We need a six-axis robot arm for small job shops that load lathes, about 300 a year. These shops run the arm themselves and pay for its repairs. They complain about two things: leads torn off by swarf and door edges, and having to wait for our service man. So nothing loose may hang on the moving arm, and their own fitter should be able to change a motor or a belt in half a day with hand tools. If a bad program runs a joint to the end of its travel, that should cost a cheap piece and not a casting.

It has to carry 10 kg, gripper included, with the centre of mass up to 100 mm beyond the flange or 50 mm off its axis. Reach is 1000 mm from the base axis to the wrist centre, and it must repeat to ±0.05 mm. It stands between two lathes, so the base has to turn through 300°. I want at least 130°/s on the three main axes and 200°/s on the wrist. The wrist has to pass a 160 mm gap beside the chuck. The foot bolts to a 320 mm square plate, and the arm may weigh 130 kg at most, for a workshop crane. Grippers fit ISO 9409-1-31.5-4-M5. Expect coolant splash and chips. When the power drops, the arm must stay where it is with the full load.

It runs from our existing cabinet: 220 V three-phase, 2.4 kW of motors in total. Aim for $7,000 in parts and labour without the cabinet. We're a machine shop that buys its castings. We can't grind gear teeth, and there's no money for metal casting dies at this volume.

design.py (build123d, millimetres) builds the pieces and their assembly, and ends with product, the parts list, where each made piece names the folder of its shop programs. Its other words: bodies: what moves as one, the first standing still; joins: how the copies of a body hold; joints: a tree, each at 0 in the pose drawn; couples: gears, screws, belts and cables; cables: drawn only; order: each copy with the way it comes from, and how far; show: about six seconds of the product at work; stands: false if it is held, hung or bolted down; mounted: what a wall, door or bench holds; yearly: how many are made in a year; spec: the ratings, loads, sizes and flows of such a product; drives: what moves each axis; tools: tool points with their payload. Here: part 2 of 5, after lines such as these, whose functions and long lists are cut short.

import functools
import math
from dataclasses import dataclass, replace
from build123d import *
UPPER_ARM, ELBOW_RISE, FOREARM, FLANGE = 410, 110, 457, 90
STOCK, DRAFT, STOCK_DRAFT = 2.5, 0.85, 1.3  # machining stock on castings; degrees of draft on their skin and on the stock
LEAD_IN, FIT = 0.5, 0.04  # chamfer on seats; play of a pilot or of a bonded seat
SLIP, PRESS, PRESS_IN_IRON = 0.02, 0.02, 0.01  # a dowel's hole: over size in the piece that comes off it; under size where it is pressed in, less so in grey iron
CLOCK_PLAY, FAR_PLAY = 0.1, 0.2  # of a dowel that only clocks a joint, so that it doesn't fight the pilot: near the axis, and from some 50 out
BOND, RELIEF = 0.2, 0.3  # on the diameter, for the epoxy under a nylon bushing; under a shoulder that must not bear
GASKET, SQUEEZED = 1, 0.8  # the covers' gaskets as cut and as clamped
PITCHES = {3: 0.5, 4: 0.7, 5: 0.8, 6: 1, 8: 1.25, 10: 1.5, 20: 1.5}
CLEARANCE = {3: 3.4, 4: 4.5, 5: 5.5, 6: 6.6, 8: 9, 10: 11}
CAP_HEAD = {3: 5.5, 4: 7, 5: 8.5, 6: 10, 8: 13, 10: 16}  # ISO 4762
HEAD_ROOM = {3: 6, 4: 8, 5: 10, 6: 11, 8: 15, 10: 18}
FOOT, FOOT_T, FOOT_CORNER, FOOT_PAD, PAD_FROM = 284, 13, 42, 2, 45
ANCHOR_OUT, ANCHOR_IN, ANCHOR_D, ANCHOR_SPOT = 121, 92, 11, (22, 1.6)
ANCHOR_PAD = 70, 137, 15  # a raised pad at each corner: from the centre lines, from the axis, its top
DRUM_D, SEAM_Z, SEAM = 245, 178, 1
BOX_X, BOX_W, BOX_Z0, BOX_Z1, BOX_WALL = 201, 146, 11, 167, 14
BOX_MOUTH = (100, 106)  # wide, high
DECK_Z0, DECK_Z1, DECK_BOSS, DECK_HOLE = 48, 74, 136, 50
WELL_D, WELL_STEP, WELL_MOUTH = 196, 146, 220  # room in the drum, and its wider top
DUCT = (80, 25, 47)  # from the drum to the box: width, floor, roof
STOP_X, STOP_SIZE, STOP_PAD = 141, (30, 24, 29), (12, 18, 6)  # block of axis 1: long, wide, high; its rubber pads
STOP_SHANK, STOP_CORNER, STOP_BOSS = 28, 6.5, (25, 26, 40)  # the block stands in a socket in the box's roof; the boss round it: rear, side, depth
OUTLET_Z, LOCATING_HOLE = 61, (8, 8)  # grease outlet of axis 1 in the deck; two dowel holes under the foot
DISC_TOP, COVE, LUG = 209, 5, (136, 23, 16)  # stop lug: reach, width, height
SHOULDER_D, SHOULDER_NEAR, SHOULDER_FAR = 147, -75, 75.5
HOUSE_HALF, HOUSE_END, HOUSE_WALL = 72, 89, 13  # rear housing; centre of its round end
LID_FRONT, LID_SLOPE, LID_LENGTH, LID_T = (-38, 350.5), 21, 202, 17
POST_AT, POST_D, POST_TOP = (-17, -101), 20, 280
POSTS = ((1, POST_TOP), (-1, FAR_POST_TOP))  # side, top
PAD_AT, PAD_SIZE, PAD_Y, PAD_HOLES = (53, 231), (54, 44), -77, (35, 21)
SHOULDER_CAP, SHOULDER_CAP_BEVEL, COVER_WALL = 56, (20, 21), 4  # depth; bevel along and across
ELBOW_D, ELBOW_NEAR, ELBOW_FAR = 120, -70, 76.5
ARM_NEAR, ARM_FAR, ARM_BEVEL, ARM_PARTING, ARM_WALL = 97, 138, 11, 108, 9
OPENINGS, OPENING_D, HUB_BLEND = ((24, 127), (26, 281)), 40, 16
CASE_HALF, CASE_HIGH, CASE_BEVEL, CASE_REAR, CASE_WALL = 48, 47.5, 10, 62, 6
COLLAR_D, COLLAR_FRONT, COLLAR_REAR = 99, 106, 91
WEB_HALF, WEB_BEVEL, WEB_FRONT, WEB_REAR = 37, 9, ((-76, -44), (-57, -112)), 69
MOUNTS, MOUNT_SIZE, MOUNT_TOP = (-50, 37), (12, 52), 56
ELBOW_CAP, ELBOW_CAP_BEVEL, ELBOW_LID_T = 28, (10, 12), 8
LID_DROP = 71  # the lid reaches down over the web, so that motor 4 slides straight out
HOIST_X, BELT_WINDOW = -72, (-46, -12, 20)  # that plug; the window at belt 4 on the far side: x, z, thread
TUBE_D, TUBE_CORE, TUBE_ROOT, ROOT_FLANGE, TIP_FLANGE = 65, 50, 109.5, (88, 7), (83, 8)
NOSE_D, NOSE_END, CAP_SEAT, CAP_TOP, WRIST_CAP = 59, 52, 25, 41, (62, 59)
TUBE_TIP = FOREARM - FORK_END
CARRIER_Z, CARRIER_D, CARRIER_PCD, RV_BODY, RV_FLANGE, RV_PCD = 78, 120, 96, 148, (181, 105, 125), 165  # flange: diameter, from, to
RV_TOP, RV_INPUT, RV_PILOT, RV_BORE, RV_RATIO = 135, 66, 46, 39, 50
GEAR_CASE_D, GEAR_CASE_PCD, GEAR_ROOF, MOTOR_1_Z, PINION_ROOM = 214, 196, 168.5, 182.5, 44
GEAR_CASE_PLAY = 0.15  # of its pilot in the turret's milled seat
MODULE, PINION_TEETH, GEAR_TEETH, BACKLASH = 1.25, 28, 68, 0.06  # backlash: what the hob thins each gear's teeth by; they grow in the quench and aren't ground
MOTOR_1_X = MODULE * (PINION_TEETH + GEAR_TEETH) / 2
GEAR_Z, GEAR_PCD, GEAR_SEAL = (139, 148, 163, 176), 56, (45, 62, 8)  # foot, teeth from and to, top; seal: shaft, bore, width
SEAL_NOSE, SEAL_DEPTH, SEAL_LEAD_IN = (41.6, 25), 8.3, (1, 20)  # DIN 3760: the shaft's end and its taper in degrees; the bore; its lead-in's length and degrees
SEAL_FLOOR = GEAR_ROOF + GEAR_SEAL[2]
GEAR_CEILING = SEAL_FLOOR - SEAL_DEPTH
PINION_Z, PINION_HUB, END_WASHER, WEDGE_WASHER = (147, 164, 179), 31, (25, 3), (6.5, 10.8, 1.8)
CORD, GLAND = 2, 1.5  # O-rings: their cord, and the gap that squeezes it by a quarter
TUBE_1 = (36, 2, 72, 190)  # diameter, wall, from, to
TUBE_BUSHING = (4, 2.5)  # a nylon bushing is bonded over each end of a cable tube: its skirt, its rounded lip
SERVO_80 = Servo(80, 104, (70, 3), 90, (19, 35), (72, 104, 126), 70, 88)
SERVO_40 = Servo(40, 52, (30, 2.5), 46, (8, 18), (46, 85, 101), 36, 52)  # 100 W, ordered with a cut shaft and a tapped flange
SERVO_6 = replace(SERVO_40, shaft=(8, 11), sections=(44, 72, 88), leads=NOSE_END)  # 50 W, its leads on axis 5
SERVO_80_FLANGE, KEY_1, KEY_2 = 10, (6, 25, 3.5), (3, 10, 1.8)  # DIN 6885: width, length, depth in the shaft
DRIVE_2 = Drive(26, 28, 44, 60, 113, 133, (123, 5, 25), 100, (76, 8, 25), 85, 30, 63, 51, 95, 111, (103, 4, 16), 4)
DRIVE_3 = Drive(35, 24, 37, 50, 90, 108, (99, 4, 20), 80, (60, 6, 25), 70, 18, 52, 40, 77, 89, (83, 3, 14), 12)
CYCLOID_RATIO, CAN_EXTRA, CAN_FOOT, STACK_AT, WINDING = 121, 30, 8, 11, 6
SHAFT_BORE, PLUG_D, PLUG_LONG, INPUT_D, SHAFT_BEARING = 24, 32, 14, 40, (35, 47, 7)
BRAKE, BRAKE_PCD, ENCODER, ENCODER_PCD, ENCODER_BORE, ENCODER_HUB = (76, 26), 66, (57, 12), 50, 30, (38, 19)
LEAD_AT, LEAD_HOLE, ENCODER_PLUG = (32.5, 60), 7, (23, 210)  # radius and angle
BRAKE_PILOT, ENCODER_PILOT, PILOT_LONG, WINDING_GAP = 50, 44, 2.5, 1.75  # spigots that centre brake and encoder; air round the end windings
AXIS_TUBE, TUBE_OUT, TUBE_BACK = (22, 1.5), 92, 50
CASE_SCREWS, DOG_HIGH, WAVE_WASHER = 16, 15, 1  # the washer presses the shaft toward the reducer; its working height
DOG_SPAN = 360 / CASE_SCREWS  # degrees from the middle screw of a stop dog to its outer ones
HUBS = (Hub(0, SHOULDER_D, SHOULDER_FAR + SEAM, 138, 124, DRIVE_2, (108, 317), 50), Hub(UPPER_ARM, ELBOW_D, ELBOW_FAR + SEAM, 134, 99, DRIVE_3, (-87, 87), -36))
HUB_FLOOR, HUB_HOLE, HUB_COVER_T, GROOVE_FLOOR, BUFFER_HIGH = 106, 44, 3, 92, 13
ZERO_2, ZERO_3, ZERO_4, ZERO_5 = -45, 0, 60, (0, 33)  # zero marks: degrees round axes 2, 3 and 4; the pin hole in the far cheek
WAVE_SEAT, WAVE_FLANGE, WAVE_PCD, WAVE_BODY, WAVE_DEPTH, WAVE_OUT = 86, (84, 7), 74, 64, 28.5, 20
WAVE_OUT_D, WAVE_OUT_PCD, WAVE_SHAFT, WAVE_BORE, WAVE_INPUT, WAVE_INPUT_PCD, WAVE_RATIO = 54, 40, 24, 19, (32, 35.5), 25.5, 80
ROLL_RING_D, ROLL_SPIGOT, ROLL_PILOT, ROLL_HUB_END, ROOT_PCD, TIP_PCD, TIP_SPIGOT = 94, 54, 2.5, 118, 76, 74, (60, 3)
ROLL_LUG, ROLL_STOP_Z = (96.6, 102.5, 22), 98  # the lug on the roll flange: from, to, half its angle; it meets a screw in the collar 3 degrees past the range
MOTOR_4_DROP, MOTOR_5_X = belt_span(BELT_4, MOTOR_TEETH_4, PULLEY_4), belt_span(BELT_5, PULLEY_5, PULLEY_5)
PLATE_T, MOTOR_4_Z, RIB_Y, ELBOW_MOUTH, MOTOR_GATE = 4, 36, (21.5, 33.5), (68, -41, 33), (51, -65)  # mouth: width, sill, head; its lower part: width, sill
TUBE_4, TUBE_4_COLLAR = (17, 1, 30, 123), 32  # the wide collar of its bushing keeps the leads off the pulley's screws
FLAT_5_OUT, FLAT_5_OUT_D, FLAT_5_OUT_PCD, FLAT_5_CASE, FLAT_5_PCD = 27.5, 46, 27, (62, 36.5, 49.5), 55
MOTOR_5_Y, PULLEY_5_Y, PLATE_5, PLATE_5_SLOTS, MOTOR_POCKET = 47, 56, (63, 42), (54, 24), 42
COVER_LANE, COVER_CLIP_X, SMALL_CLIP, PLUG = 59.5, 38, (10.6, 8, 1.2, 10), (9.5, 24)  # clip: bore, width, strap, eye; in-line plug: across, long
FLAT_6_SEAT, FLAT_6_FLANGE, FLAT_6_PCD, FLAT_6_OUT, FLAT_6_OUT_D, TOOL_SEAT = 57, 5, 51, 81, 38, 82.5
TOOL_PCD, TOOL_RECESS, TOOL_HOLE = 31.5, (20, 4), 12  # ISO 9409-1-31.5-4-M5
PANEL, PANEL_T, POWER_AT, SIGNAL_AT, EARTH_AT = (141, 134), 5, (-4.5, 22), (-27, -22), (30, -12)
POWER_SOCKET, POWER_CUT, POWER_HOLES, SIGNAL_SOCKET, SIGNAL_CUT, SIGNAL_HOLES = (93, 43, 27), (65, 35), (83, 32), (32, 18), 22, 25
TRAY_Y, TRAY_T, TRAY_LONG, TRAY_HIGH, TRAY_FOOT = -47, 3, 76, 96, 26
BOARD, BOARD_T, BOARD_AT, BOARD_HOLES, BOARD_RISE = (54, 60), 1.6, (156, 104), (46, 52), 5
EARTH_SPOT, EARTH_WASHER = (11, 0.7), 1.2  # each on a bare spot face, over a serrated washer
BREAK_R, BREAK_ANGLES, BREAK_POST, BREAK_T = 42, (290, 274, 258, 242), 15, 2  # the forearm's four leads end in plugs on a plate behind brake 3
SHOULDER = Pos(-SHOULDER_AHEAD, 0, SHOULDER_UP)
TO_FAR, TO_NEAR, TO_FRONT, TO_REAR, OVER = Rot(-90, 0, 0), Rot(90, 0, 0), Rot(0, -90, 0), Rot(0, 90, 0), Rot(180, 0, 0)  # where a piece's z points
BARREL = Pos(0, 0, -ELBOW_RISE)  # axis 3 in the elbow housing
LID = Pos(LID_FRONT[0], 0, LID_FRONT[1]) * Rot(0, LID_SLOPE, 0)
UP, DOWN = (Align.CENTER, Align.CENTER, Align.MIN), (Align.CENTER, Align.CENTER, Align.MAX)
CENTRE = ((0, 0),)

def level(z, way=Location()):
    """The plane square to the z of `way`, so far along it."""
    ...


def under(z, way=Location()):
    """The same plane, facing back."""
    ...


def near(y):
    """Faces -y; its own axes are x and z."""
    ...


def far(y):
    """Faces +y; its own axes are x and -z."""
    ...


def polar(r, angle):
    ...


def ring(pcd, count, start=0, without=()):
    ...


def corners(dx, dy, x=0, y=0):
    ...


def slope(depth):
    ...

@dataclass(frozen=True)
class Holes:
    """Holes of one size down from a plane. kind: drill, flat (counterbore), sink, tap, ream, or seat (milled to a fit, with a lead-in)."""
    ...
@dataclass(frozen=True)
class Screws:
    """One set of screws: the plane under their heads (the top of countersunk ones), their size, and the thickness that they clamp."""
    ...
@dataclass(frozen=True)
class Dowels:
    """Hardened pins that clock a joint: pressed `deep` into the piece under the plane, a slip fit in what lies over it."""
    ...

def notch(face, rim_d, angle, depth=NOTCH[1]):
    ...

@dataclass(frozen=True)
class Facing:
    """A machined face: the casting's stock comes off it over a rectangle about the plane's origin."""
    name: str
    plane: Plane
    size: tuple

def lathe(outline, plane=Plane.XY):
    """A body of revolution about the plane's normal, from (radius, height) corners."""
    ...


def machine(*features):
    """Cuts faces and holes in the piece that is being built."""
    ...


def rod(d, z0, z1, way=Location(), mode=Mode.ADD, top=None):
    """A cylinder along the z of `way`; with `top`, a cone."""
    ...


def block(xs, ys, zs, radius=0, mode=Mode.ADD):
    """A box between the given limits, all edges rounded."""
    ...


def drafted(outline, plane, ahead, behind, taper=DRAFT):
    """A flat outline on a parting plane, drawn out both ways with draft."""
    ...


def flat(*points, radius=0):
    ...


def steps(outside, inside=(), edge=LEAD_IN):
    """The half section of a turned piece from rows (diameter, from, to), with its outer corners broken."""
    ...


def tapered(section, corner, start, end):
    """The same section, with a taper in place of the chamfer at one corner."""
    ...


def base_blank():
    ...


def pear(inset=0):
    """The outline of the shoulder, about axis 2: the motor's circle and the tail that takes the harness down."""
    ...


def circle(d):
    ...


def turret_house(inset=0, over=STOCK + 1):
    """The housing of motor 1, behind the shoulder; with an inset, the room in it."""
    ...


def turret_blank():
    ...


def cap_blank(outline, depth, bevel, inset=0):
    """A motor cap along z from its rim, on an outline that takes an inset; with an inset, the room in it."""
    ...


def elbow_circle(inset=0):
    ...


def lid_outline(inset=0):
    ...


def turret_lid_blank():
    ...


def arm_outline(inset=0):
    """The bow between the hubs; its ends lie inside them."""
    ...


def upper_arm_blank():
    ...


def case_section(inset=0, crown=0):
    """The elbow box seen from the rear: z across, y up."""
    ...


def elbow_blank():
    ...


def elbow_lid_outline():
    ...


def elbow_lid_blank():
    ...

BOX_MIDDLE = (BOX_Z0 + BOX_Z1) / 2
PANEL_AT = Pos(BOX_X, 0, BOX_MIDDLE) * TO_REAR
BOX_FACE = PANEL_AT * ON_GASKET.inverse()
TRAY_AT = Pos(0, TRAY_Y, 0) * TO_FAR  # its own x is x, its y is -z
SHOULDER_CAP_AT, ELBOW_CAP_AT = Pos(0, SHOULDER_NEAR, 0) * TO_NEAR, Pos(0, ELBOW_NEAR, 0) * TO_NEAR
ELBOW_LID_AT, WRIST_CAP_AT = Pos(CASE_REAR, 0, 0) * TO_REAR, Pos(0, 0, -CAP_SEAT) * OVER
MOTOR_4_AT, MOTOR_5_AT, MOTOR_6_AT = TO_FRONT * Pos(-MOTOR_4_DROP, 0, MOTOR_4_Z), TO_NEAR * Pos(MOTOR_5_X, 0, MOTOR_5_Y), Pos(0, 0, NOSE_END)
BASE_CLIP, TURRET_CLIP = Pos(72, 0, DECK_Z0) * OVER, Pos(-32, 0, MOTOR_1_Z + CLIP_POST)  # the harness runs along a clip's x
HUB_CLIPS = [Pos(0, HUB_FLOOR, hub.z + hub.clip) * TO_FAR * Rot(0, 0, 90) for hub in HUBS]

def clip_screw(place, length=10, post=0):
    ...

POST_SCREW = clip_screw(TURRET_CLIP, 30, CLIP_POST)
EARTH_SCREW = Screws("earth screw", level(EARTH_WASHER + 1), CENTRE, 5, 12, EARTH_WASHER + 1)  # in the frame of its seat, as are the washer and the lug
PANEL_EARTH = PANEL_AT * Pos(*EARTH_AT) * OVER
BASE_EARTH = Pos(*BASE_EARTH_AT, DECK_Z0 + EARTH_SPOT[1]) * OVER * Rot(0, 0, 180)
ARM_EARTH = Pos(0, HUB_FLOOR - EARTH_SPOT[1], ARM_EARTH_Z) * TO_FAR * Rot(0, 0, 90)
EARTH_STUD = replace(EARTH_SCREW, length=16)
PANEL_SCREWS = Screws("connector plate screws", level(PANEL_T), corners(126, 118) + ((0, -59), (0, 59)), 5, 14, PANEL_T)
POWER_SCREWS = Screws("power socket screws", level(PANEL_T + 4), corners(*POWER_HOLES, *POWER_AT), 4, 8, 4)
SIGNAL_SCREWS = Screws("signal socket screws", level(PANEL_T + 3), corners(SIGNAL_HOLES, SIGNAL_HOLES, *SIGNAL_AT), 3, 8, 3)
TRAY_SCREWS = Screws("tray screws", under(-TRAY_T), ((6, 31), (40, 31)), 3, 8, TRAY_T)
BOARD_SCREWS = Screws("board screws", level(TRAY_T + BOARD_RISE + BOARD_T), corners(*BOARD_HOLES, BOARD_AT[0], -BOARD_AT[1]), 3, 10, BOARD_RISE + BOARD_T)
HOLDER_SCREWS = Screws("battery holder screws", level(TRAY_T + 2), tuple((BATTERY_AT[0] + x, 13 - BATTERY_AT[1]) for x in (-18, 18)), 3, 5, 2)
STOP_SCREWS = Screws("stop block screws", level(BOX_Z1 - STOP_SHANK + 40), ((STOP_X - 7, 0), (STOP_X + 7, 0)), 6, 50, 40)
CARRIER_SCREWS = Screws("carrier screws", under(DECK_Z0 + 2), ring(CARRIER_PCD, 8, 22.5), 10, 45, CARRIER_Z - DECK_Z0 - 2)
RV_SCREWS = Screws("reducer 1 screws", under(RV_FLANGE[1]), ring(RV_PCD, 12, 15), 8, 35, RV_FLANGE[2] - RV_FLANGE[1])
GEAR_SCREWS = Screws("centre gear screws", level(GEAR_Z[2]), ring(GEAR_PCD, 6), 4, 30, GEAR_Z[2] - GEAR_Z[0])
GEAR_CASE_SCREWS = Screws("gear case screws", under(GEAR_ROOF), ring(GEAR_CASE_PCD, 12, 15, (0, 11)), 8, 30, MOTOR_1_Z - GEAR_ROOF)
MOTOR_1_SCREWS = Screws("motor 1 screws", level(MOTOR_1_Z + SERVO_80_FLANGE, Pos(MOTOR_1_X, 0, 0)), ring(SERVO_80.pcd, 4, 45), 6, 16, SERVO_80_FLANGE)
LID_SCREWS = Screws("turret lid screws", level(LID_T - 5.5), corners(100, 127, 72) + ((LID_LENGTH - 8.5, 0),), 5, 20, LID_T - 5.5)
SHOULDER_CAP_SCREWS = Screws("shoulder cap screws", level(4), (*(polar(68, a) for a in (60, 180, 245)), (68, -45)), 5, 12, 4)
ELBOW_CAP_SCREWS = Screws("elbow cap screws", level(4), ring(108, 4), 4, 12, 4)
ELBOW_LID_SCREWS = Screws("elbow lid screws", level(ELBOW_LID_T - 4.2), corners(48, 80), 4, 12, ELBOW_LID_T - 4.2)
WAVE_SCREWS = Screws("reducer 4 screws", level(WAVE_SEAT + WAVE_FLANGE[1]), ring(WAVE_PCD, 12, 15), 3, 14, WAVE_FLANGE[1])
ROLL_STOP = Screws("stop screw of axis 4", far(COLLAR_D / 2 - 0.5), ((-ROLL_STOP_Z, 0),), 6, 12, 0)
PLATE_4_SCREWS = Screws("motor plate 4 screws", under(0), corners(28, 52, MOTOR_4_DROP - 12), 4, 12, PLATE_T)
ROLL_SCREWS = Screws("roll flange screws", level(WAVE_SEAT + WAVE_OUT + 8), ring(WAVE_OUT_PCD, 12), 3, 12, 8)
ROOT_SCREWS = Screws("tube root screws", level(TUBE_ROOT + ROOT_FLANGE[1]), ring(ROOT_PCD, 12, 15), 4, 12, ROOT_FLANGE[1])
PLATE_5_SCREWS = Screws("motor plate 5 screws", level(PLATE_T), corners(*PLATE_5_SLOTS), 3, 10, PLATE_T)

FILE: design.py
TOOL_SCREWS = Screws("tool flange screws", level(FLANGE - 3.4), ring(TOOL_PCD, 12, 15, (0, 1, 4, 7, 10, 11)), 3, 10, FLANGE - 3.4 - FLAT_6_OUT)
GENERATOR_SCREW = Screws("wave generator screw", level(NOSE_END + SERVO_6.shaft[1] + 1.8), CENTRE, 3, 8, 1.8)  # clamps the hub's end wall on the shaft's end

# A pilot centres every joint between a link and its reducer or the next piece, and a dowel clocks it within 0.2 degree; the axis is zeroed again after service
CARRIER_DOWEL = Dowels("carrier dowel", level(CARRIER_Z), ((0, -CARRIER_PCD / 2),), 8, 20, 12, PRESS_IN_IRON)
RV_DOWEL = Dowels("reducer 1 dowel", under(RV_FLANGE[2]), ((-RV_PCD / 2, 0),), 6, 16, 9, PRESS_IN_IRON, FAR_PLAY)
GEAR_CASE_DOWEL = Dowels("gear case dowel", level(MOTOR_1_Z), ((-GEAR_CASE_PCD / 2, 0),), 6, 16, 9, PRESS_IN_IRON, FAR_PLAY)
ROLL_DOWEL = Dowels("roll flange dowel", under(WAVE_SEAT + WAVE_OUT), ring(WAVE_OUT_PCD, 1, 15), 3, 8, 4.5)
ROOT_DOWEL = Dowels("tube root dowel", level(TUBE_ROOT), ring(ROOT_PCD, 1, 90), 4, 10, 5.5)
TIP_DOWEL = Dowels("tube tip dowel", under(TUBE_TIP), ring(TIP_PCD, 1, -90), 4, 10, 5.5)
BODY_DOWEL = Dowels("wrist body dowel", level(FLAT_5_OUT), ring(FLAT_5_OUT_D - 8, 1, 75), 3, 8, 4.5)
PLATE_6_DOWELS = Dowels("motor plate 6 dowels", level(NOSE_END), ring(FLAT_6_PCD, 2), 3, 8, 4.5, play=SLIP)


def servo_screws(thickness):
    return Screws("motor screws", level(thickness), ring(SERVO_40.pcd, 4, 45), 3, 10, thickness, sunk=True)


def case_screws(drive, without=()):
    return Screws("reducer case screws", level(drive.top), ring(drive.case[0], CASE_SCREWS, 0, without), *drive.case[1:], drive.top - drive.seat)


def dog_screws(drive):
    """In the stop dog's own frame: on its underside, at the middle screw."""
    r, m, length = drive.case[0] / 2, *drive.case[1:]
    points = tuple((x - r, y) for x, y in (polar(r, k * DOG_SPAN) for k in (-1, 0, 1)))
    return Screws("stop dog screws", level(DOG_HIGH), points, m, length + DOG_HIGH, drive.top - drive.seat + DOG_HIGH)


def output_screws(drive):
    seat = HUB_FLOOR - drive.rear - drive.output[1] - 0.5
    return Screws("reducer output screws", level(seat), ring(drive.output[0], 8, 22.5), *drive.output[1:], seat - drive.out)


def output_dowel(drive):
    return Dowels("reducer output dowel", under(drive.out), ring(drive.output[0], 1, 90), 6, 16, 9)


def dog_place(drive):
    return Rot(0, 0, drive.stop * DOG_SPAN) * Pos(drive.case[0] / 2, 0, drive.top)


def dog_dowels(drive):
    """Through the stop dog and the reducer's flange into the casting: they take the blow, and clock the reducer to 0.1 degree. Its pilot alone centres it."""
    return Dowels("stop dog dowels", level(drive.seat), tuple(polar(drive.case[0] / 2, (drive.stop + k) * DOG_SPAN) for k in (-0.5, 0.5)), *drive.dog_pin, play=FAR_PLAY)


def grease_ports(drive):
    """Inlet and outlet of a reducer, through its output and the floor of the arm's hub."""
    return ring(drive.output[0], 2)


def foot_screws(drive):
    return Screws("motor housing screws", under(-CAN_FOOT), ring(drive.foot[0], 6, 30), *drive.foot[1:], CAN_FOOT)


def hub_cover_screws(hub):
    return Screws("hub cover screws", level(HUB_COVER_T), ring(hub.room_d + 9, 6), 3, 10, HUB_COVER_T, sunk=True)


def brake_screws(drive):
    """From the motor housing's end: three at the shoulder and four at the elbow, so that neither brake fits in the other's place."""
    points = ring(BRAKE_PCD, 3) if drive is DRIVE_2 else ring(BRAKE_PCD, 4, -15)
    return Screws("brake screws", under(-BRAKE[1]), points, 4, 35, BRAKE[1])


ENCODER_SCREWS = Screws("encoder screws", under(-BRAKE[1] - ENCODER[1]), ring(ENCODER_PCD, 3, 90), 3, 16, ENCODER[1])
BREAK_AT = Pos(0, 0, -BRAKE[1] - BREAK_POST) * OVER
BREAK_SCREWS = Screws("plug plate screws", level(BREAK_T), ring(BRAKE_PCD, 3, 60, (2,)), 4, 25, BREAK_T + BREAK_POST)


def earth_cuts(place):
    return [Holes("earth spot face", "flat", level(EARTH_SPOT[1], place), CENTRE, *EARTH_SPOT, above=1), EARTH_SCREW.moved(place).tapped()]


def gasket_outline(outside, inside, screws):
    with BuildSketch() as outline:
        add(outside)
        if inside:
            add(inside, mode=Mode.SUBTRACT)
        with Locations(*screws.points):
            Circle(CLEARANCE[screws.m] / 2, mode=Mode.SUBTRACT)
    return outline.sketch


def gasket(outside, inside, screws):
    with BuildPart() as sheet:
        extrude(gasket_outline(outside, inside, screws), amount=GASKET, dir=(0, 0, 1))
    return sheet.part


def seat(name, plane, d, depth, cored=0, through=False, above=0):
    return Holes(name, "seat", plane, CENTRE, d, depth, through, above, cored)


# ======== Base

BASE_TOP = SEAM_Z - SEAM / 2
ANCHORS = corners(2 * ANCHOR_OUT, 2 * ANCHOR_IN) + corners(2 * ANCHOR_IN, 2 * ANCHOR_OUT)
DRAINS = Holes("drain holes", "drill", level(DECK_Z1), ring(168, 4, 45), 8, DECK_Z1 - DECK_Z0, True)
OUTLET_AT = far(DRUM_D / 2 + 1).location * Pos(0, -OUTLET_Z)
OUTLET = [Holes("grease outlet", "drill", Plane(OUTLET_AT), CENTRE, 8 - PITCHES[8], (DRUM_D - CARRIER_PCD) / 2 + 6, above=0.5), Holes("grease outlet", "tap", Plane(OUTLET_AT), CENTRE, 8, 11, above=0.5)]
GREASE_DROP = Holes("grease way", "drill", level(CARRIER_Z), ((0, CARRIER_PCD / 2),), 6, CARRIER_Z - OUTLET_Z)  # from the bottom of reducer 1; the carrier is set on flange sealant
BASE_CUTS = [
    Facing("foot pads", under(0), (FOOT + 4, FOOT + 4)),
    Facing("rim of the drum", level(BASE_TOP), (DRUM_D + 4, DRUM_D + 4)),
    Facing("seat of the stop", level(BOX_Z1 + 0.01, Pos(STOP_X + 1, 0, 0)), (STOP_SIZE[0] + 3, STOP_SIZE[1] + 7)),
    Facing("face of the box", Plane(BOX_FACE), (170, 160)),
    seat("carrier seat", level(CARRIER_Z + 3), CARRIER_D, 3, DECK_HOLE),
    Holes("anchor spot faces", "flat", level(ANCHOR_PAD[2]), ANCHORS, *ANCHOR_SPOT, above=3),
    Holes("anchor holes", "drill", level(ANCHOR_PAD[2] - ANCHOR_SPOT[1]), ANCHORS, ANCHOR_D, ANCHOR_PAD[2] - ANCHOR_SPOT[1], True),
    Holes("locating holes", "ream", under(0), corners(*[ANCHOR_OUT + ANCHOR_IN] * 2)[::2], *LOCATING_HOLE),
    *CARRIER_SCREWS.clear(2), CARRIER_DOWEL.pressed(), STOP_SCREWS.tapped(STOP_BOSS[2] - STOP_SHANK), PANEL_SCREWS.moved(BOX_FACE).tapped(), clip_screw(BASE_CLIP).tapped(),
    *earth_cuts(BASE_EARTH), DRAINS, GREASE_DROP, *OUTLET, notch(level(BASE_TOP), DRUM_D, 90)]


@functools.cache
def base_room():
    """Under the deck, over it, and in the connector box."""
    well, mouth, boss = WELL_D / 2, WELL_MOUTH / 2, DECK_BOSS / 2
    with BuildPart() as room:
        block((100, BOX_X - BOX_WALL), (BOX_WALL - BOX_W / 2, BOX_W / 2 - BOX_WALL), (BOX_Z0 + BOX_WALL, BOX_Z1 - BOX_WALL), 6)
        rod(DRUM_D, 0, SEAM_Z, mode=Mode.SUBTRACT)
        block((90, STOP_X + STOP_BOSS[0]), (-STOP_BOSS[1], STOP_BOSS[1]), (BOX_Z1 - STOP_BOSS[2], BOX_Z1), 6, Mode.SUBTRACT)
        block((BOX_X - 30, BOX_X + 20), (-BOX_MOUTH[0] / 2, BOX_MOUTH[0] / 2), (BOX_MIDDLE - BOX_MOUTH[1] / 2, BOX_MIDDLE + BOX_MOUTH[1] / 2), 3)
        block((70, 150), (-DUCT[0] / 2, DUCT[0] / 2), (DUCT[1] - 0.5, DUCT[2]), 5)
        with BuildSketch(Plane.XZ) as section:
            Polygon((0, -10), (well, -10), (well, DECK_Z0), (DECK_HOLE / 2, DECK_Z0), (DECK_HOLE / 2, CARRIER_Z + 3), (boss, CARRIER_Z + 3), (boss + 7, DECK_Z1), (well, DECK_Z1),
                    (well, WELL_STEP), (mouth, WELL_STEP + 12), (mouth, SEAM_Z + 10), (0, SEAM_Z + 10), align=None)
            fillet([v for v in section.vertices() if v.X >= well and 0 < v.Y < SEAM_Z or v.Y == DECK_Z0], 5)
        revolve(axis=Axis.Z)
    return room.part


def make_base():
    with BuildPart() as base:
        add(base_blank())
        add(base_room(), mode=Mode.SUBTRACT)
        machine(*BASE_CUTS)
        extrude(level(BOX_Z1 + 1) * flat(*corners(*STOP_SIZE[:2], STOP_X), radius=STOP_CORNER), amount=STOP_SHANK + 1, dir=(0, 0, -1), mode=Mode.SUBTRACT)
    return base.part


def panel_outline():
    with BuildSketch() as panel:
        RectangleRounded(*PANEL, 6)
        with Locations(POWER_AT):
            RectangleRounded(*POWER_CUT, 2, mode=Mode.SUBTRACT)
        with Locations(SIGNAL_AT):
            Circle(SIGNAL_CUT / 2, mode=Mode.SUBTRACT)
        with Locations(*PANEL_SCREWS.points):
            Circle(CLEARANCE[5] / 2, mode=Mode.SUBTRACT)
    return panel.sketch


PANEL_CUTS = [screws.tapped(PANEL_T) for screws in (POWER_SCREWS, SIGNAL_SCREWS, TRAY_SCREWS, EARTH_STUD.moved(PANEL_AT.inverse() * PANEL_EARTH))]


def make_connector_plate():
    with BuildPart() as plate:
        extrude(panel_outline(), amount=PANEL_T)
        machine(*PANEL_CUTS)
    return plate.part


PANEL_GASKET = flat(*corners(*PANEL), radius=6), flat(*corners(*BOX_MOUTH[::-1]), radius=1), PANEL_SCREWS


def make_connector_plate_gasket():
    return gasket(*PANEL_GASKET)


TRAY_CUTS = [BOARD_SCREWS.tapped(TRAY_T), HOLDER_SCREWS.tapped(TRAY_T), *TRAY_SCREWS.moved(TRAY_AT.inverse() * PANEL_AT).clear()]


def make_board_tray():
    with BuildPart() as tray:
        with BuildSketch(Plane.XZ.offset(BOX_MIDDLE - TRAY_HIGH / 2)) as section:
            Polygon((BOX_X - TRAY_LONG, 0), (BOX_X, 0), (BOX_X, TRAY_FOOT), (BOX_X - TRAY_T, TRAY_FOOT), (BOX_X - TRAY_T, TRAY_T), (BOX_X - TRAY_LONG, TRAY_T), align=None)
            fillet([v for v in section.vertices() if (v.X, v.Y) == (BOX_X, 0)], 2 * TRAY_T)
            fillet([v for v in section.vertices() if (v.X, v.Y) == (BOX_X - TRAY_T, TRAY_T)], TRAY_T)
        extrude(amount=TRAY_HIGH)
        block((BOX_X - 2 * TRAY_T - 1, BOX_X + 1), (-BOX_MIDDLE - 4, -BOX_MIDDLE - TRAY_HIGH), (-1, TRAY_FOOT + 1), mode=Mode.SUBTRACT)  # clears the signal socket
        machine(*TRAY_CUTS)
    return tray.part


def make_encoder_board():
    with BuildPart() as board:
        with BuildSketch():
            Rectangle(*BOARD)
            with Locations(*corners(*BOARD_HOLES)):
                Circle(1.6, mode=Mode.SUBTRACT)
        extrude(amount=BOARD_T)
    return board.part


STOP_CUTS = STOP_SCREWS.moved(Pos(-STOP_X, 0, -BOX_Z1)).clear(STOP_SIZE[2] + STOP_SHANK - STOP_SCREWS.grip)


def stop_outline():
    return flat(*corners(*STOP_SIZE[:2]), radius=2)


def make_stop_block():
    """Its shank takes the blow in the socket of the base, and seats on the socket's floor alone; the screws only hold it down. The pads are renewed after a crash."""
    with BuildPart() as stop:
        extrude(level(RELIEF) * stop_outline(), amount=STOP_SIZE[2] - RELIEF)
        extrude(level(RELIEF) * flat(*corners(STOP_SIZE[0] - 2 * FIT, STOP_SIZE[1] - 2 * FIT), radius=STOP_CORNER), amount=STOP_SHANK + RELIEF, dir=(0, 0, -1))
        chamfer(stop.edges().group_by(Axis.Z)[0], LEAD_IN)
        machine(*STOP_CUTS)
    return stop.part


def stop_pad_outline():
    return flat(*corners(*STOP_PAD[:2]), radius=2)


def make_stop_pad():
    with BuildPart() as pad:
        extrude(stop_pad_outline(), amount=STOP_PAD[2])
    return pad.part


# ======== Axis 1

def gear_case_section():
    r, (long, angle) = GEAR_SEAL[1] / 2, SEAL_LEAD_IN
    section = steps([(RV_FLANGE[0], RV_FLANGE[2], GEAR_ROOF), (GEAR_CASE_D - GEAR_CASE_PLAY, GEAR_ROOF, MOTOR_1_Z)],
                    [(RV_BODY, RV_FLANGE[2], RV_TOP + 2), (RV_BODY - 2 * STOCK, RV_TOP + 2, GEAR_CEILING), (GEAR_SEAL[1], GEAR_CEILING, SEAL_FLOOR), (TUBE_1[0] + 6, SEAL_FLOOR, MOTOR_1_Z)])
    return tapered(section, (r, GEAR_CEILING), (r, GEAR_CEILING + long), (r + long * math.tan(math.radians(angle)), GEAR_CEILING))


GEAR_CASE = gear_case_section()
GREASE_INLET = (-6, 39)  # under the turret's lid; the old grease leaves through the carrier, at the plug on the far side of the base
GEAR_CASE_CUTS = [
    Holes("pinion room", "flat", level(MOTOR_1_Z, Pos(MOTOR_1_X, 0, 0)), CENTRE, PINION_ROOM, MOTOR_1_Z - PINION_Z[0] + 4),
    seat("motor pilot", level(MOTOR_1_Z, Pos(MOTOR_1_X, 0, 0)), SERVO_80.pilot[0], SERVO_80.pilot[1] + GLAND, PINION_ROOM),  # an O-ring lies under the pilot
    MOTOR_1_SCREWS.tapped(), POST_SCREW.tapped(), RV_SCREWS.tapped(), *GEAR_CASE_SCREWS.clear(),  # the threads over the grease are blind
    RV_DOWEL.pressed(), GEAR_CASE_DOWEL.pressed(), Holes("grease inlet", "tap", level(MOTOR_1_Z), (GREASE_INLET,), 6, MOTOR_1_Z - GEAR_CEILING, True)]


def make_gear_case():
    with BuildPart() as case:
        add(lathe(GEAR_CASE))
        fillet(case.edges().filter_by(GeomType.CIRCLE).filter_by(lambda e: abs(e.radius - RV_BODY / 2 + STOCK) < 0.01).sort_by(Axis.Z)[-1], 3)
        machine(*GEAR_CASE_CUTS)
    return case.part


def gear_outline(teeth):
    """Involute teeth of 20 degrees, the first on x."""
    pitch = MODULE * teeth / 2
    base, root, tip = pitch * math.cos(math.radians(20)), pitch - 1.25 * MODULE, pitch + MODULE
    involute = lambda r: math.tan(a := math.acos(min(base / r, 1))) - a
    half = lambda r: math.degrees((math.pi * MODULE - 2 * BACKLASH) / (4 * pitch) + involute(pitch) - involute(r))
    flank, step = (root, pitch - 0.2 * MODULE, tip), 360 / teeth
    with BuildSketch() as outline:
        with BuildLine():
            for k in range(teeth):
                rise, fall = ([polar(r, k * step + side * half(r)) for r in flank] for side in (-1, 1))
                ThreePointArc(*rise)
                Line(rise[-1], fall[-1])
                ThreePointArc(*fall[::-1])
                Line(fall[0], polar(root, (k + 1) * step - half(root)))
        make_face()
    return outline.sketch


def cut_teeth(teeth, z0, z1):
    with BuildSketch(level(z0)) as gaps:
        Circle(MODULE * (teeth + 4) / 2)
        add(gear_outline(teeth), mode=Mode.SUBTRACT)
    extrude(gaps.sketch, amount=z1 - z0, mode=Mode.SUBTRACT)


def centre_gear_section(grind=0):
    """Its nose opens the seal's lip as the gear case is lowered over it."""
    (foot, low, high, top), r, (nose, angle) = GEAR_Z, GEAR_SEAL[0] / 2 + grind, SEAL_NOSE
    section = steps([(RV_INPUT, foot, low), (MODULE * (GEAR_TEETH + 2), low, high), (2 * r, high, top)], [(RV_PILOT - 2 * grind, foot, foot + 4), (RV_BORE, foot + 4, top)])
    return tapered(section, (r, top), (r, top - (r - nose / 2) / math.tan(math.radians(angle))), (nose / 2, top))


def make_centre_gear():
    with BuildPart() as gear:
        add(lathe(centre_gear_section()))
        cut_teeth(GEAR_TEETH, *GEAR_Z[1:3])
        machine(*GEAR_SCREWS.clear())
    return gear.part


def pinion_section(grind=0):
    low, high, top = PINION_Z
    return steps([(MODULE * (PINION_TEETH + 2), low, high), (PINION_HUB, high, top)], [(SERVO_80.shaft[0] - 2 * grind, low, top)])


PINION_KEYWAY = SERVO_80.shaft[0] / 2 + 2.8  # DIN 6885


def make_pinion():
    with BuildPart() as pinion:
        add(lathe(pinion_section()))
        cut_teeth(PINION_TEETH, *PINION_Z[:2])
        block((0, PINION_KEYWAY), (-KEY_1[0] / 2, KEY_1[0] / 2), (PINION_Z[0], PINION_Z[2]), mode=Mode.SUBTRACT)
    return pinion.part


def end_washer_outline():
    return circle(END_WASHER[0]) - circle(CLEARANCE[6])


def make_end_washer():
    with BuildPart() as washer:
        extrude(end_washer_outline(), amount=END_WASHER[1])
    return washer.part


def tube_section(d, wall, z0, z1, seat_from):
    """A cable tube; the end from `seat_from` is turned to be bonded into its seat, and the free end to the same size for its bushing."""
    end, land = seat_d(d) - FIT, TUBE_BUSHING[0] + 0.5
    low, high = (z0 + land, seat_from) if seat_from > (z0 + z1) / 2 else (seat_from, z1 - land)
    return steps([(end, z0, low), (d, low, high), (end, high, z1)], [(d - 2 * wall, z0, z1)], 0.25)


def seat_d(tube_d):
    return tube_d - 0.5


def axis_tube_section(drive):
    return tube_section(*AXIS_TUBE, -drive.can - TUBE_BACK, TUBE_OUT - drive.rear, drive.out - 13)


TUBE_1_SECTION, TUBE_4_SECTION = tube_section(*TUBE_1, CARRIER_Z + 20), tube_section(*TUBE_4, ROLL_HUB_END - 10)


def turned(section, *cuts):
    with BuildPart() as piece:
        add(lathe(section))
        machine(*cuts)
    return piece.part


def make_cable_tube_1():
    return turned(TUBE_1_SECTION)


def make_cable_tube_2():
    return turned(axis_tube_section(DRIVE_2))


def make_cable_tube_3():
    return turned(axis_tube_section(DRIVE_3))


def make_cable_tube_4():
    return turned(TUBE_4_SECTION)

# ======== Turret

def drive_seat(drive, frame, face):
    """The bores and threads that take a reducer."""
    place = frame * drive.place
    return [Holes("room for the reducer's flange", "flat", level(face - drive.rear, place), CENTRE, drive.flange_d + 1, face - drive.rear - drive.seat, cored=drive.body_d - 2 * STOCK),
            seat("reducer seat", level(drive.seat, place), drive.body_d, drive.seat, drive.body_d - 2 * STOCK, True), case_screws(drive).moved(place).tapped(), dog_dowels(drive).moved(place).pressed()]


TURRET_UNDER = SEAM_Z + SEAM / 2
TURRET_MOUTH = ((-39, 104), 48)  # the opening in the disc: its x, and half its width
TURRET_CUTS = [
    Facing("underside", under(TURRET_UNDER), (300, 300)),
    Facing("lid seat", Plane(LID * Pos(118, 0, 0)), (242, 160)),
    Facing("face toward the arm", level(SHOULDER_FAR, SHOULDER * TO_FAR), (SHOULDER_D + 4, SHOULDER_D + 4)),
    Facing("cap seat", Plane(SHOULDER * SHOULDER_CAP_AT * Pos(0, -17)), (SHOULDER_D + 4, SHOULDER_D + 38)),
    Facing("pad", Plane(Pos(PAD_AT[0], PAD_Y, PAD_AT[1]) * TO_NEAR), (PAD_SIZE[0] + 0.2, PAD_SIZE[1] + 0.2)),
    *(Facing("post", level(top, Pos(POST_AT[0], side * (POST_AT[1] + 9), 0)), (POST_D + 4, POST_D + 19)) for side, top in POSTS),
    seat("gear case seat", under(TURRET_UNDER), GEAR_CASE_D, MOTOR_1_Z - TURRET_UNDER, -2 * TURRET_MOUTH[0][0]), GEAR_CASE_SCREWS.tapped(), GEAR_CASE_DOWEL.slipped(),
    notch(under(TURRET_UNDER), DRUM_D, -90), notch(level(SHOULDER_FAR, SHOULDER * TO_FAR), SHOULDER_D, ZERO_2),
    *drive_seat(DRIVE_2, SHOULDER, SHOULDER_FAR), SHOULDER_CAP_SCREWS.moved(SHOULDER * SHOULDER_CAP_AT).tapped(), LID_SCREWS.moved(LID).tapped(),
    Holes("pad threads", "tap", near(PAD_Y), corners(*PAD_HOLES, *PAD_AT), 6, 11),
    *(Holes("thread of a lifting eye", "tap", level(top), ((POST_AT[0], side * POST_AT[1]),), 8, 16) for side, top in POSTS)]


@functools.cache
def turret_room():
    """Round motor 1, through the neck and round motor 2."""
    rim, (xs, half) = 15.5, TURRET_MOUTH
    with BuildPart() as room:
        add(turret_house(HOUSE_WALL, -16))
        block((-84, -30), (-56, 56), (DISC_TOP - 3, 262), 8)
        block((-95, -30), (-52, 15), (230, 305), 8)
        rod(SHOULDER_D - 2, DRIVE_2.rear - 6, 90, SHOULDER * TO_FAR, Mode.SUBTRACT)
        extrude(level(-22, LID) * lid_outline(15), amount=40)
        extrude(level(SEAM_Z - 10) * flat(*corners(xs[1] - xs[0], 2 * half, sum(xs) / 2), radius=10), amount=45)
        extrude(level(-DRIVE_2.rear + 8, SHOULDER * TO_NEAR) * pear(rim), amount=DRIVE_2.rear - SHOULDER_NEAR)
        rod(SHOULDER_D - 2 * rim - 1, DRIVE_2.rear - 10, DRIVE_2.rear, SHOULDER * TO_FAR)
        rod(DRIVE_2.body_d - 2 * STOCK, DRIVE_2.rear - 1, SHOULDER_FAR + 10, SHOULDER * TO_FAR)
    return room.part


def make_turret():
    with BuildPart() as turret:
        add(turret_blank())
        add(turret_room(), mode=Mode.SUBTRACT)
        machine(*TURRET_CUTS)
    return turret.part


RIM = Facing("rim", under(0), (500, 500))
LID_CUTS = [RIM, *LID_SCREWS.clear(LID_T - LID_SCREWS.grip)]


@functools.cache
def turret_lid_casting():
    with BuildPart() as lid:
        add(turret_lid_blank())
        with BuildPart(mode=Mode.SUBTRACT) as room:
            add(drafted(lid_outline(14), level(-STOCK), LID_T - COVER_WALL + STOCK, 0, 3))
            fillet(room.edges().group_by(Axis.Z)[-1], 3)
    return lid.part


def finished(casting, cuts):
    with BuildPart() as piece:
        add(casting)
        machine(*cuts)
    return piece.part


def make_turret_lid():
    return finished(turret_lid_casting(), LID_CUTS)


LID_GASKET = lid_outline(0.2), lid_outline(15), LID_SCREWS


def make_turret_lid_gasket():
    return gasket(*LID_GASKET)


SHOULDER_POCKET, ELBOW_POCKET = 13, 10  # width of the screw pockets in the caps


def pockets(screws, width):
    """For each screw of a cap, the middle of its pocket's round end and the way out."""
    ways = [Vector(1, 0) if y < 0 < x and x > -y else Vector(x, y).normalized() for x, y in screws.points]
    return [(Vector(point) + way * (width / 2 - CAP_HEAD[screws.m] / 2 - 1), way) for point, way in zip(screws.points, ways)]


def cap_casting(outline, depth, bevel, screws, width):
    with BuildPart() as cap:
        add(cap_blank(outline, depth, bevel))
        with BuildPart(mode=Mode.SUBTRACT):
            add(cap_blank(outline, depth, bevel, COVER_WALL))
            for centre, _ in pockets(screws, width):  # bosses behind the pockets
                rod(width + 2 * COVER_WALL, -STOCK, depth, Pos(centre), Mode.SUBTRACT, width + 2 * COVER_WALL + 3 * slope(depth))
    return cap.part


def cap(casting, depth, screws, width):
    with BuildPart() as cap:
        add(casting)
        with BuildSketch(screws.seat):
            for centre, way in pockets(screws, width):
                SlotCenterPoint(centre + way * 10, centre, width)
        extrude(amount=depth, mode=Mode.SUBTRACT)
        machine(RIM, *screws.clear())
    return cap.part


@functools.cache
def shoulder_cap_casting():
    return cap_casting(pear, SHOULDER_CAP, SHOULDER_CAP_BEVEL, SHOULDER_CAP_SCREWS, SHOULDER_POCKET)


@functools.cache
def elbow_cap_casting():
    return cap_casting(elbow_circle, ELBOW_CAP, ELBOW_CAP_BEVEL, ELBOW_CAP_SCREWS, ELBOW_POCKET)


def make_shoulder_cap():
    return cap(shoulder_cap_casting(), SHOULDER_CAP, SHOULDER_CAP_SCREWS, SHOULDER_POCKET)


def make_elbow_cap():
    return cap(elbow_cap_casting(), ELBOW_CAP, ELBOW_CAP_SCREWS, ELBOW_POCKET)


SHOULDER_GASKET, ELBOW_GASKET = (pear(0.2), pear(11), SHOULDER_CAP_SCREWS), (elbow_circle(0.2), elbow_circle(9.5), ELBOW_CAP_SCREWS)


def make_shoulder_cap_gasket():
    return gasket(*SHOULDER_GASKET)


def make_elbow_cap_gasket():
    return gasket(*ELBOW_GASKET)


# ======== Hollow drives of axes 2 and 3: z from the reducer's back toward its output

def can_section(drive):
    end, stack, floor = -drive.can, -STACK_AT - drive.stack, 10 - drive.can - SHAFT_BEARING[2] - WAVE_WASHER
    return steps([(BRAKE_PILOT - 0.02, end - PILOT_LONG, end), (drive.can_d, end, -CAN_FOOT), (drive.foot_d, -CAN_FOOT, 0)],
                 [(SHAFT_BEARING[1] - 5, end - PILOT_LONG, floor), (SHAFT_BEARING[1], floor, end + 10), (drive.stator_d - 5 + 2 * WINDING_GAP, end + 10, stack), (drive.stator_d + 0.05, stack, 0)])


def can_cuts(drive):
    end = Pos(0, 0, -drive.can)
    return [*foot_screws(drive).clear(), brake_screws(drive).moved(end).tapped(10), Holes("hole for the motor's leads", "flat", under(0, end), (polar(LEAD_AT[0], -LEAD_AT[1]),), LEAD_HOLE, 13)]


def make_shoulder_motor_housing():
    return turned(can_section(DRIVE_2), *can_cuts(DRIVE_2))


def make_elbow_motor_housing():
    return turned(can_section(DRIVE_3), *can_cuts(DRIVE_3))


def shaft_section(drive):
    end, rotor = -drive.can, -STACK_AT - drive.stack - 2
    rows = [(ENCODER_BORE - 0.02, end - BRAKE[1] - ENCODER_HUB[1], end - BRAKE[1]), (PLUG_D - 0.02, end - BRAKE[1], end), (SHAFT_BEARING[0] + 0.01, end, end + 10), (INPUT_D - 2, end + 10, rotor),
            (drive.rotor_bore - FIT, rotor, 2 - STACK_AT), (drive.rotor_bore + 4, 2 - STACK_AT, -2), (INPUT_D - 2, -2, 0), (PLUG_D - 0.02, 0, PLUG_LONG)]
    return steps(rows, [(SHAFT_BORE, rows[0][1], PLUG_LONG)])


def shaft_keys(drive):
    """The middles of the keys for the reducer and the brake."""
    return PLUG_LONG / 2, -drive.can - BRAKE[1] / 2


def key_place(d, z, key):
    """On the floor of a keyway that faces +x."""
    return Pos(d / 2 - key[2], 0, z) * TO_REAR


def keyway(d, z, key):
    with BuildSketch(Plane(key_place(d, z, key))) as slot:
        SlotOverall(key[1], key[0])
    extrude(slot.sketch, amount=key[0], mode=Mode.SUBTRACT)


def rotor_shaft(drive):
    with BuildPart() as shaft:
        add(lathe(shaft_section(drive)))
        for z in shaft_keys(drive):
            keyway(PLUG_D, z, KEY_2)
    return shaft.part


def make_shoulder_rotor_shaft():
    return rotor_shaft(DRIVE_2)


def make_elbow_rotor_shaft():
    return rotor_shaft(DRIVE_3)


def dog_cuts(drive):
    dowels = dog_dowels(drive)
    return [*replace(dog_screws(drive), grip=DOG_HIGH).clear(), Holes(dowels.name, "ream", Plane(dog_place(drive).inverse() * Pos(0, 0, drive.top + DOG_HIGH)), dowels.points, dowels.d + SLIP, DOG_HIGH, True)]


def dog_outline(drive):
    with BuildSketch() as outline:
        SlotArc(Edge.make_three_point_arc(*dog_screws(drive).points), drive.dog_w)
    return outline.sketch


def stop_dog(drive):
    """An arc of steel on the reducer's flange; it runs in the groove of the arm's hub and meets the buffers in its ends 3 degrees past the range."""
    with BuildPart() as dog:
        extrude(dog_outline(drive), amount=DOG_HIGH, dir=(0, 0, 1))
        machine(*dog_cuts(drive))
    return dog.part


def make_shoulder_stop_dog():
    return stop_dog(DRIVE_2)


def make_elbow_stop_dog():
    return stop_dog(DRIVE_3)


# ======== Upper arm

def hub_cover_place(hub):
    return Pos(0, hub.back, hub.z) * TO_FAR


def hub_floor(hub):
    """The spot faces of the grease ports."""
    return level(HUB_FLOOR - 0.5, Pos(0, 0, hub.z) * TO_FAR)


def hub_cuts(hub, clip, zero):
    at, drive = Pos(0, 0, hub.z), hub.drive
    (inlet, outlet), thick = grease_ports(drive), HUB_FLOOR - 0.5 - drive.rear - drive.out
    return [Facing("hub face", level(-hub.face, at * TO_NEAR), (hub.d + 2, hub.d + 2)),
            Holes("cover seat", "flat", level(hub.back + STOCK + 2, at * TO_FAR), CENTRE, hub.d + 2, STOCK + 2, cored=hub.room_d),
            seat("output seat", level(-hub.face, at * TO_NEAR), drive.out_d, drive.rear + drive.out - hub.face, HUB_HOLE),
            *output_screws(drive).moved(at * drive.place).clear(drive.output[1] + 0.5), hub_cover_screws(hub).moved(hub_cover_place(hub)).tapped(), clip_screw(clip).tapped(),
            output_dowel(drive).moved(at * drive.place).pressed(), notch(level(-hub.face, at * TO_NEAR), hub.d, -zero),
            Holes("spot faces of the grease ports", "flat", hub_floor(hub).offset(0.5), (inlet, outlet), 10, 0.5, above=1),  # the hub is set on flange sealant
            Holes("grease inlet", "tap", hub_floor(hub), (inlet,), 6, 9), Holes("grease outlet", "tap", hub_floor(hub), (outlet,), 8, 10),
            Holes("grease ways", "drill", hub_floor(hub), (inlet, outlet), 4, thick, True)]


ARM_CUTS = [*hub_cuts(HUBS[0], HUB_CLIPS[0], ZERO_2), *hub_cuts(HUBS[1], HUB_CLIPS[1], ZERO_3), *earth_cuts(ARM_EARTH),
            Holes("openings", "flat", near(ARM_NEAR), OPENINGS, OPENING_D, ARM_WALL, True, 1, OPENING_D - 2 * STOCK)]


def stop_groove(hub):
    """Start, middle and end of the groove in which the stop dog runs, as x and z; a buffer stands in each end."""
    past = DOG_SPAN + math.degrees(2 * math.asin(hub.groove_w / hub.drive.case[0]))
    first, last = hub.groove[0] - past, hub.groove[1] + past
    return [(x, hub.z + z) for z, x in (polar(hub.drive.case[0] / 2, a) for a in (first, (first + last) / 2, last))]


@functools.cache
def upper_arm_room():
    """The bow is hollow from hub to hub."""
    with BuildPart() as room:
        add(drafted(arm_outline(ARM_WALL + 2), near(HUB_FLOOR + 0.5), 0, ARM_FAR - ARM_WALL - HUB_FLOOR - 0.5, 0))
        fillet(room.edges().filter_by(GeomType.CIRCLE), 5)
        for hub in HUBS:
            rod(hub.d - 8, ARM_NEAR, ARM_FAR, Pos(0, 0, hub.z) * TO_FAR, Mode.SUBTRACT)
        for hub in HUBS:
            way = math.copysign(1, hub.clip)
            block((-22, 34), (HUB_FLOOR + 0.2, ARM_FAR - ARM_WALL - 2), (hub.z + way * 25, hub.z + way * (hub.d / 2 + 14)), 5)
            with BuildPart() as chamber:
                rod(hub.room_d, HUB_FLOOR, ARM_FAR + 10, Pos(0, 0, hub.z) * TO_FAR)
                fillet(chamber.edges().sort_by(Axis.Y)[0], 2.5)
            rod(HUB_HOLE, hub.face - 10, HUB_FLOOR + 1, Pos(0, 0, hub.z) * TO_FAR)
        for x, z in OPENINGS:
            rod(OPENING_D - 2 * STOCK, ARM_NEAR - 10, HUB_FLOOR + 3, Pos(x, 0, z) * TO_FAR)
    return room.part


def make_upper_arm():
    with BuildPart() as arm:
        add(upper_arm_blank())
        add(upper_arm_room(), mode=Mode.SUBTRACT)
        machine(*ARM_CUTS)
        with BuildSketch(near(GROOVE_FLOOR)):
            for hub in HUBS:
                SlotArc(Edge.make_three_point_arc(*stop_groove(hub)), hub.groove_w)
        extrude(amount=GROOVE_FLOOR - SHOULDER_FAR, mode=Mode.SUBTRACT)
    return arm.part


def buffer(hub):
    """Cut from hard rubber cord."""
    with BuildPart() as cord:
        Cylinder(hub.groove_w / 2, BUFFER_HIGH, align=UP)
    return cord.part


def make_shoulder_buffer():
    return buffer(HUBS[0])


def make_elbow_buffer():
    return buffer(HUBS[1])


def hub_cover_outline(hub):
    return circle(hub.room_d + 19)


def hub_cover(hub):
    with BuildPart() as cover:
        extrude(hub_cover_outline(hub), amount=HUB_COVER_T)
        machine(*hub_cover_screws(hub).clear())
    return cover.part


def make_shoulder_hub_cover():
    return hub_cover(HUBS[0])


def make_elbow_hub_cover():
    return hub_cover(HUBS[1])


HUB_GASKETS = [(hub_cover_outline(hub), circle(hub.room_d), hub_cover_screws(hub)) for hub in HUBS]


def make_shoulder_hub_gasket():
    return gasket(*HUB_GASKETS[0])


def make_elbow_hub_gasket():
    return gasket(*HUB_GASKETS[1])


# ======== Elbow

HOIST_AT = Pos(HOIST_X, 0, CASE_HIGH - 0.2)
WINDOW_AT = Pos(BELT_WINDOW[0], CASE_HALF - 0.5, BELT_WINDOW[1]) * TO_FAR  # a hook guides belt 4 onto the motor's pulley here, and a gauge reads its tension
ROLL_ZERO_D = ROLL_RING_D + 1
ELBOW_CUTS = [
    Facing("collar face", level(COLLAR_FRONT, TO_FRONT), (COLLAR_D + 4, COLLAR_D + 4)),
    Facing("lid seat", Plane(ELBOW_LID_AT * Pos((LID_DROP - CASE_HIGH - 3) / 2, 0, 0)), (LID_DROP + CASE_HIGH + 4, 2 * CASE_HALF + 4)),
    Facing("mounting pads", level(MOUNT_TOP), (160, 80)),
    Facing("face toward the arm", level(ELBOW_FAR, BARREL * TO_FAR), (ELBOW_D + 4, ELBOW_D + 4)),
    Facing("cap seat", Plane(BARREL * ELBOW_CAP_AT), (ELBOW_D + 4, ELBOW_D + 4)),
    Facing("seats of motor plate 4", level(-MOTOR_4_Z - PLATE_T, TO_REAR * Pos(12, 0, 0)), (48, 2 * RIB_Y[1] + 0.2)),
    *drive_seat(DRIVE_3, BARREL, ELBOW_FAR), ELBOW_CAP_SCREWS.moved(BARREL * ELBOW_CAP_AT).tapped(), ELBOW_LID_SCREWS.moved(ELBOW_LID_AT).tapped(),
    Holes("room for reducer 4's flange", "flat", level(COLLAR_FRONT, TO_FRONT), CENTRE, WAVE_FLANGE[0] + 1, COLLAR_FRONT - WAVE_SEAT, cored=WAVE_BODY - 2 * STOCK),
    seat("reducer 4 seat", level(WAVE_SEAT, TO_FRONT), WAVE_BODY, WAVE_DEPTH, WAVE_BODY - 2 * STOCK, True), WAVE_SCREWS.moved(TO_FRONT).tapped(), PLATE_4_SCREWS.moved(MOTOR_4_AT).tapped(),
    Holes("pad threads", "tap", level(MOUNT_TOP), tuple((x, y) for x in MOUNTS for y in (-16, 16)), 5, 9),
    Holes("seat of the hoisting eye", "flat", level(1, HOIST_AT), CENTRE, 21, 1, above=0.5), Holes("thread of the hoisting eye", "tap", Plane(HOIST_AT), CENTRE, 8, HOIST_AT.position.Z - WAVE_BODY / 2 + 0.3, True),
    Holes("seat of the window's plug", "flat", level(0.5, WINDOW_AT), CENTRE, BELT_WINDOW[2] + 5, 0.5, above=1), Holes("belt window", "tap", Plane(WINDOW_AT), CENTRE, BELT_WINDOW[2], CASE_WALL - 0.5, True),
    Holes("belt window", "drill", Plane(WINDOW_AT), CENTRE, BELT_WINDOW[2] - PITCHES[BELT_WINDOW[2]], CASE_HALF - 0.5 - RIB_Y[0], True),
    Holes("seat of the stop screw", "flat", ROLL_STOP.seat.offset(0.5), ROLL_STOP.points, HEAD_ROOM[ROLL_STOP.m], 0.5, above=0.5), ROLL_STOP.tapped((COLLAR_D - WAVE_FLANGE[0]) / 2 - 1),
    notch(level(ELBOW_FAR, BARREL * TO_FAR), ELBOW_D, ZERO_3), notch(level(COLLAR_FRONT, TO_FRONT), ROLL_ZERO_D, ZERO_4)]


@functools.cache
def elbow_room():
    """The box, the web under it and the barrel are one room."""
    wall, (width, sill, head) = WAVE_SEAT - WAVE_DEPTH, ELBOW_MOUTH
    with BuildPart() as room:
        extrude(level(18 - CASE_REAR, TO_FRONT) * case_section(CASE_WALL), amount=wall + CASE_REAR - 18, dir=(-1, 0, 0))
        block((30, CASE_REAR + 20), (-width / 2, width / 2), (sill, head), 8)
        block((30, CASE_REAR + 20), (-MOTOR_GATE[0] / 2, MOTOR_GATE[0] / 2), (MOTOR_GATE[1], 0), 3)
        block((-wall + 2, 56), (5 - WEB_HALF, WEB_HALF - 5), (-84, -25), 5)
        for side in (-1, 1):  # ribs for the motor plate
            block((-wall - 5, STOCK - MOTOR_4_Z - PLATE_T), [side * y for y in RIB_Y], (-32, 8), mode=Mode.SUBTRACT)
        rod(ELBOW_D - 21, ELBOW_NEAR - 10, DRIVE_3.rear, BARREL * TO_FAR)
        rod(DRIVE_3.body_d - 2 * STOCK, DRIVE_3.rear - 1, ELBOW_FAR + 10, BARREL * TO_FAR)
        rod(WAVE_BODY - 2 * STOCK, wall - 4, COLLAR_FRONT + 10, TO_FRONT)
    return room.part


def make_elbow_housing():
    with BuildPart() as elbow:
        add(elbow_blank())
        add(elbow_room(), mode=Mode.SUBTRACT)
        machine(*ELBOW_CUTS)
    return elbow.part


ELBOW_LID_CUTS = [RIM, *ELBOW_LID_SCREWS.clear(ELBOW_LID_T - ELBOW_LID_SCREWS.grip)]


def elbow_lid_recess():
    with BuildSketch() as recess:
        RectangleRounded(70, ELBOW_MOUTH[0], 8)
        add(flat(*corners(-MOTOR_GATE[1], MOTOR_GATE[0] + 8, -MOTOR_GATE[1] / 2), radius=6))
    return recess.sketch


@functools.cache
def elbow_lid_casting():
    with BuildPart() as lid:
        add(elbow_lid_blank())
        add(drafted(elbow_lid_recess(), level(-STOCK), ELBOW_LID_T - COVER_WALL + STOCK, 0, 10), mode=Mode.SUBTRACT)
    return lid.part


def make_elbow_lid():
    return finished(elbow_lid_casting(), ELBOW_LID_CUTS)


ELBOW_LID_GASKET = elbow_lid_outline(), elbow_lid_recess(), ELBOW_LID_SCREWS


def make_elbow_lid_gasket():
    return gasket(*ELBOW_LID_GASKET)


BREAK_PLUGS = [Rot(0, 0, -angle) * Pos(BREAK_R, 0) for angle in BREAK_ANGLES]  # on the plate, whose z points to the cap


def plug_plate_outline():
    (first, last), window = BREAK_SCREWS.points, PLUG[0] - 1.3
    edges = -BREAK_ANGLES[0] - 10, -BREAK_ANGLES[-1] + 10
    with BuildSketch() as plate:
        with BuildLine():
            rim = ThreePointArc(*(polar(BREAK_R + 6.3, a) for a in (edges[0], sum(edges) / 2, edges[1])))
            Polyline(rim @ 1, (0, 0), rim @ 0)
        make_face()
        fillet([v for v in plate.vertices() if v.Y > 1], 2)
        Circle(BRAKE_PCD / 2, mode=Mode.SUBTRACT)
        SlotArc(Edge.make_three_point_arc(first, (0, BRAKE_PCD / 2), last), 9)
        with Locations(first, last):
            Circle(CLEARANCE[BREAK_SCREWS.m] / 2, mode=Mode.SUBTRACT)
        with Locations(*BREAK_PLUGS):
            RectangleRounded(window, window, 0.5, mode=Mode.SUBTRACT)
    return plate.sketch


def make_plug_plate():
    """Anchors the forearm's leads between axes 3 and 4, and parts them from the arm's harness."""
    with BuildPart() as plate:
        extrude(plug_plate_outline(), amount=BREAK_T, dir=(0, 0, 1))
    return plate.part


def plate_cuts(thickness):
    return [Holes("motor pilot", "ream", level(thickness), CENTRE, SERVO_40.pilot[0], thickness, True, cored=SERVO_40.pilot[0] - 0.6), *servo_screws(thickness).clear()]


def slotted(outline, screws, flip=1):
    """A motor plate with slots along x, to tension the belt."""
    with BuildSketch() as plate:
        add(outline)
        with Locations(*screws.points):
            SlotCenterToCenter(3, CLEARANCE[screws.m], mode=Mode.SUBTRACT)
    return plate.sketch


def plate_4_outline():
    top, wide = MOTOR_4_DROP + 10, RIB_Y[1] - 0.5
    half = [(-21.5, 22), (-2, 22), (6, wide), (top, wide), (top, RIB_Y[0] - 1), (22.5, RIB_Y[0] - 1)]
    return slotted(flat(*[(x, -y) for x, y in half], *half[::-1], radius=2), PLATE_4_SCREWS)


def plate_5_outline():
    return slotted(flat(*corners(PLATE_5[0] + 3, PLATE_5[1]), radius=5), PLATE_5_SCREWS)


def motor_plate(outline):
    with BuildPart() as plate:
        extrude(outline, amount=PLATE_T, dir=(0, 0, 1))
        machine(*plate_cuts(PLATE_T))
    return plate.part


def make_motor_plate_4():
    return motor_plate(plate_4_outline())


def make_motor_plate_5():
    return motor_plate(plate_5_outline())


# ======== Forearm

ROLL_FACE = WAVE_SEAT + WAVE_OUT
ROLL_FLANGE = steps([(WAVE_FLANGE[0], ROLL_LUG[0], COLLAR_FRONT + 0.5), (ROLL_RING_D, COLLAR_FRONT + 0.5, TUBE_ROOT), (ROLL_SPIGOT - FIT, TUBE_ROOT, ROLL_FACE + 8), (27, ROLL_FACE + 8, ROLL_HUB_END)],
                    [(WAVE_BODY + 2, ROLL_LUG[0], ROLL_FACE - ROLL_PILOT), (WAVE_OUT_D, ROLL_FACE - ROLL_PILOT, ROLL_FACE), (WAVE_SHAFT + 2, ROLL_FACE, ROLL_FACE + 2),
                     (seat_d(TUBE_4[0]), ROLL_FACE + 2, ROLL_HUB_END)], 0.3)
OVER_LUG = ROOT_SCREWS.points[8:10]  # these two threads are blind
ROLL_CUTS = [*ROLL_SCREWS.clear(), replace(ROOT_SCREWS, points=tuple(p for p in ROOT_SCREWS.points if p not in OVER_LUG)).tapped(TUBE_ROOT - ROLL_LUG[1]), replace(ROOT_SCREWS, points=OVER_LUG).tapped(),
             ROLL_DOWEL.pressed(ROLL_SCREWS.grip), ROOT_DOWEL.pressed(TUBE_ROOT - ROLL_LUG[1])]
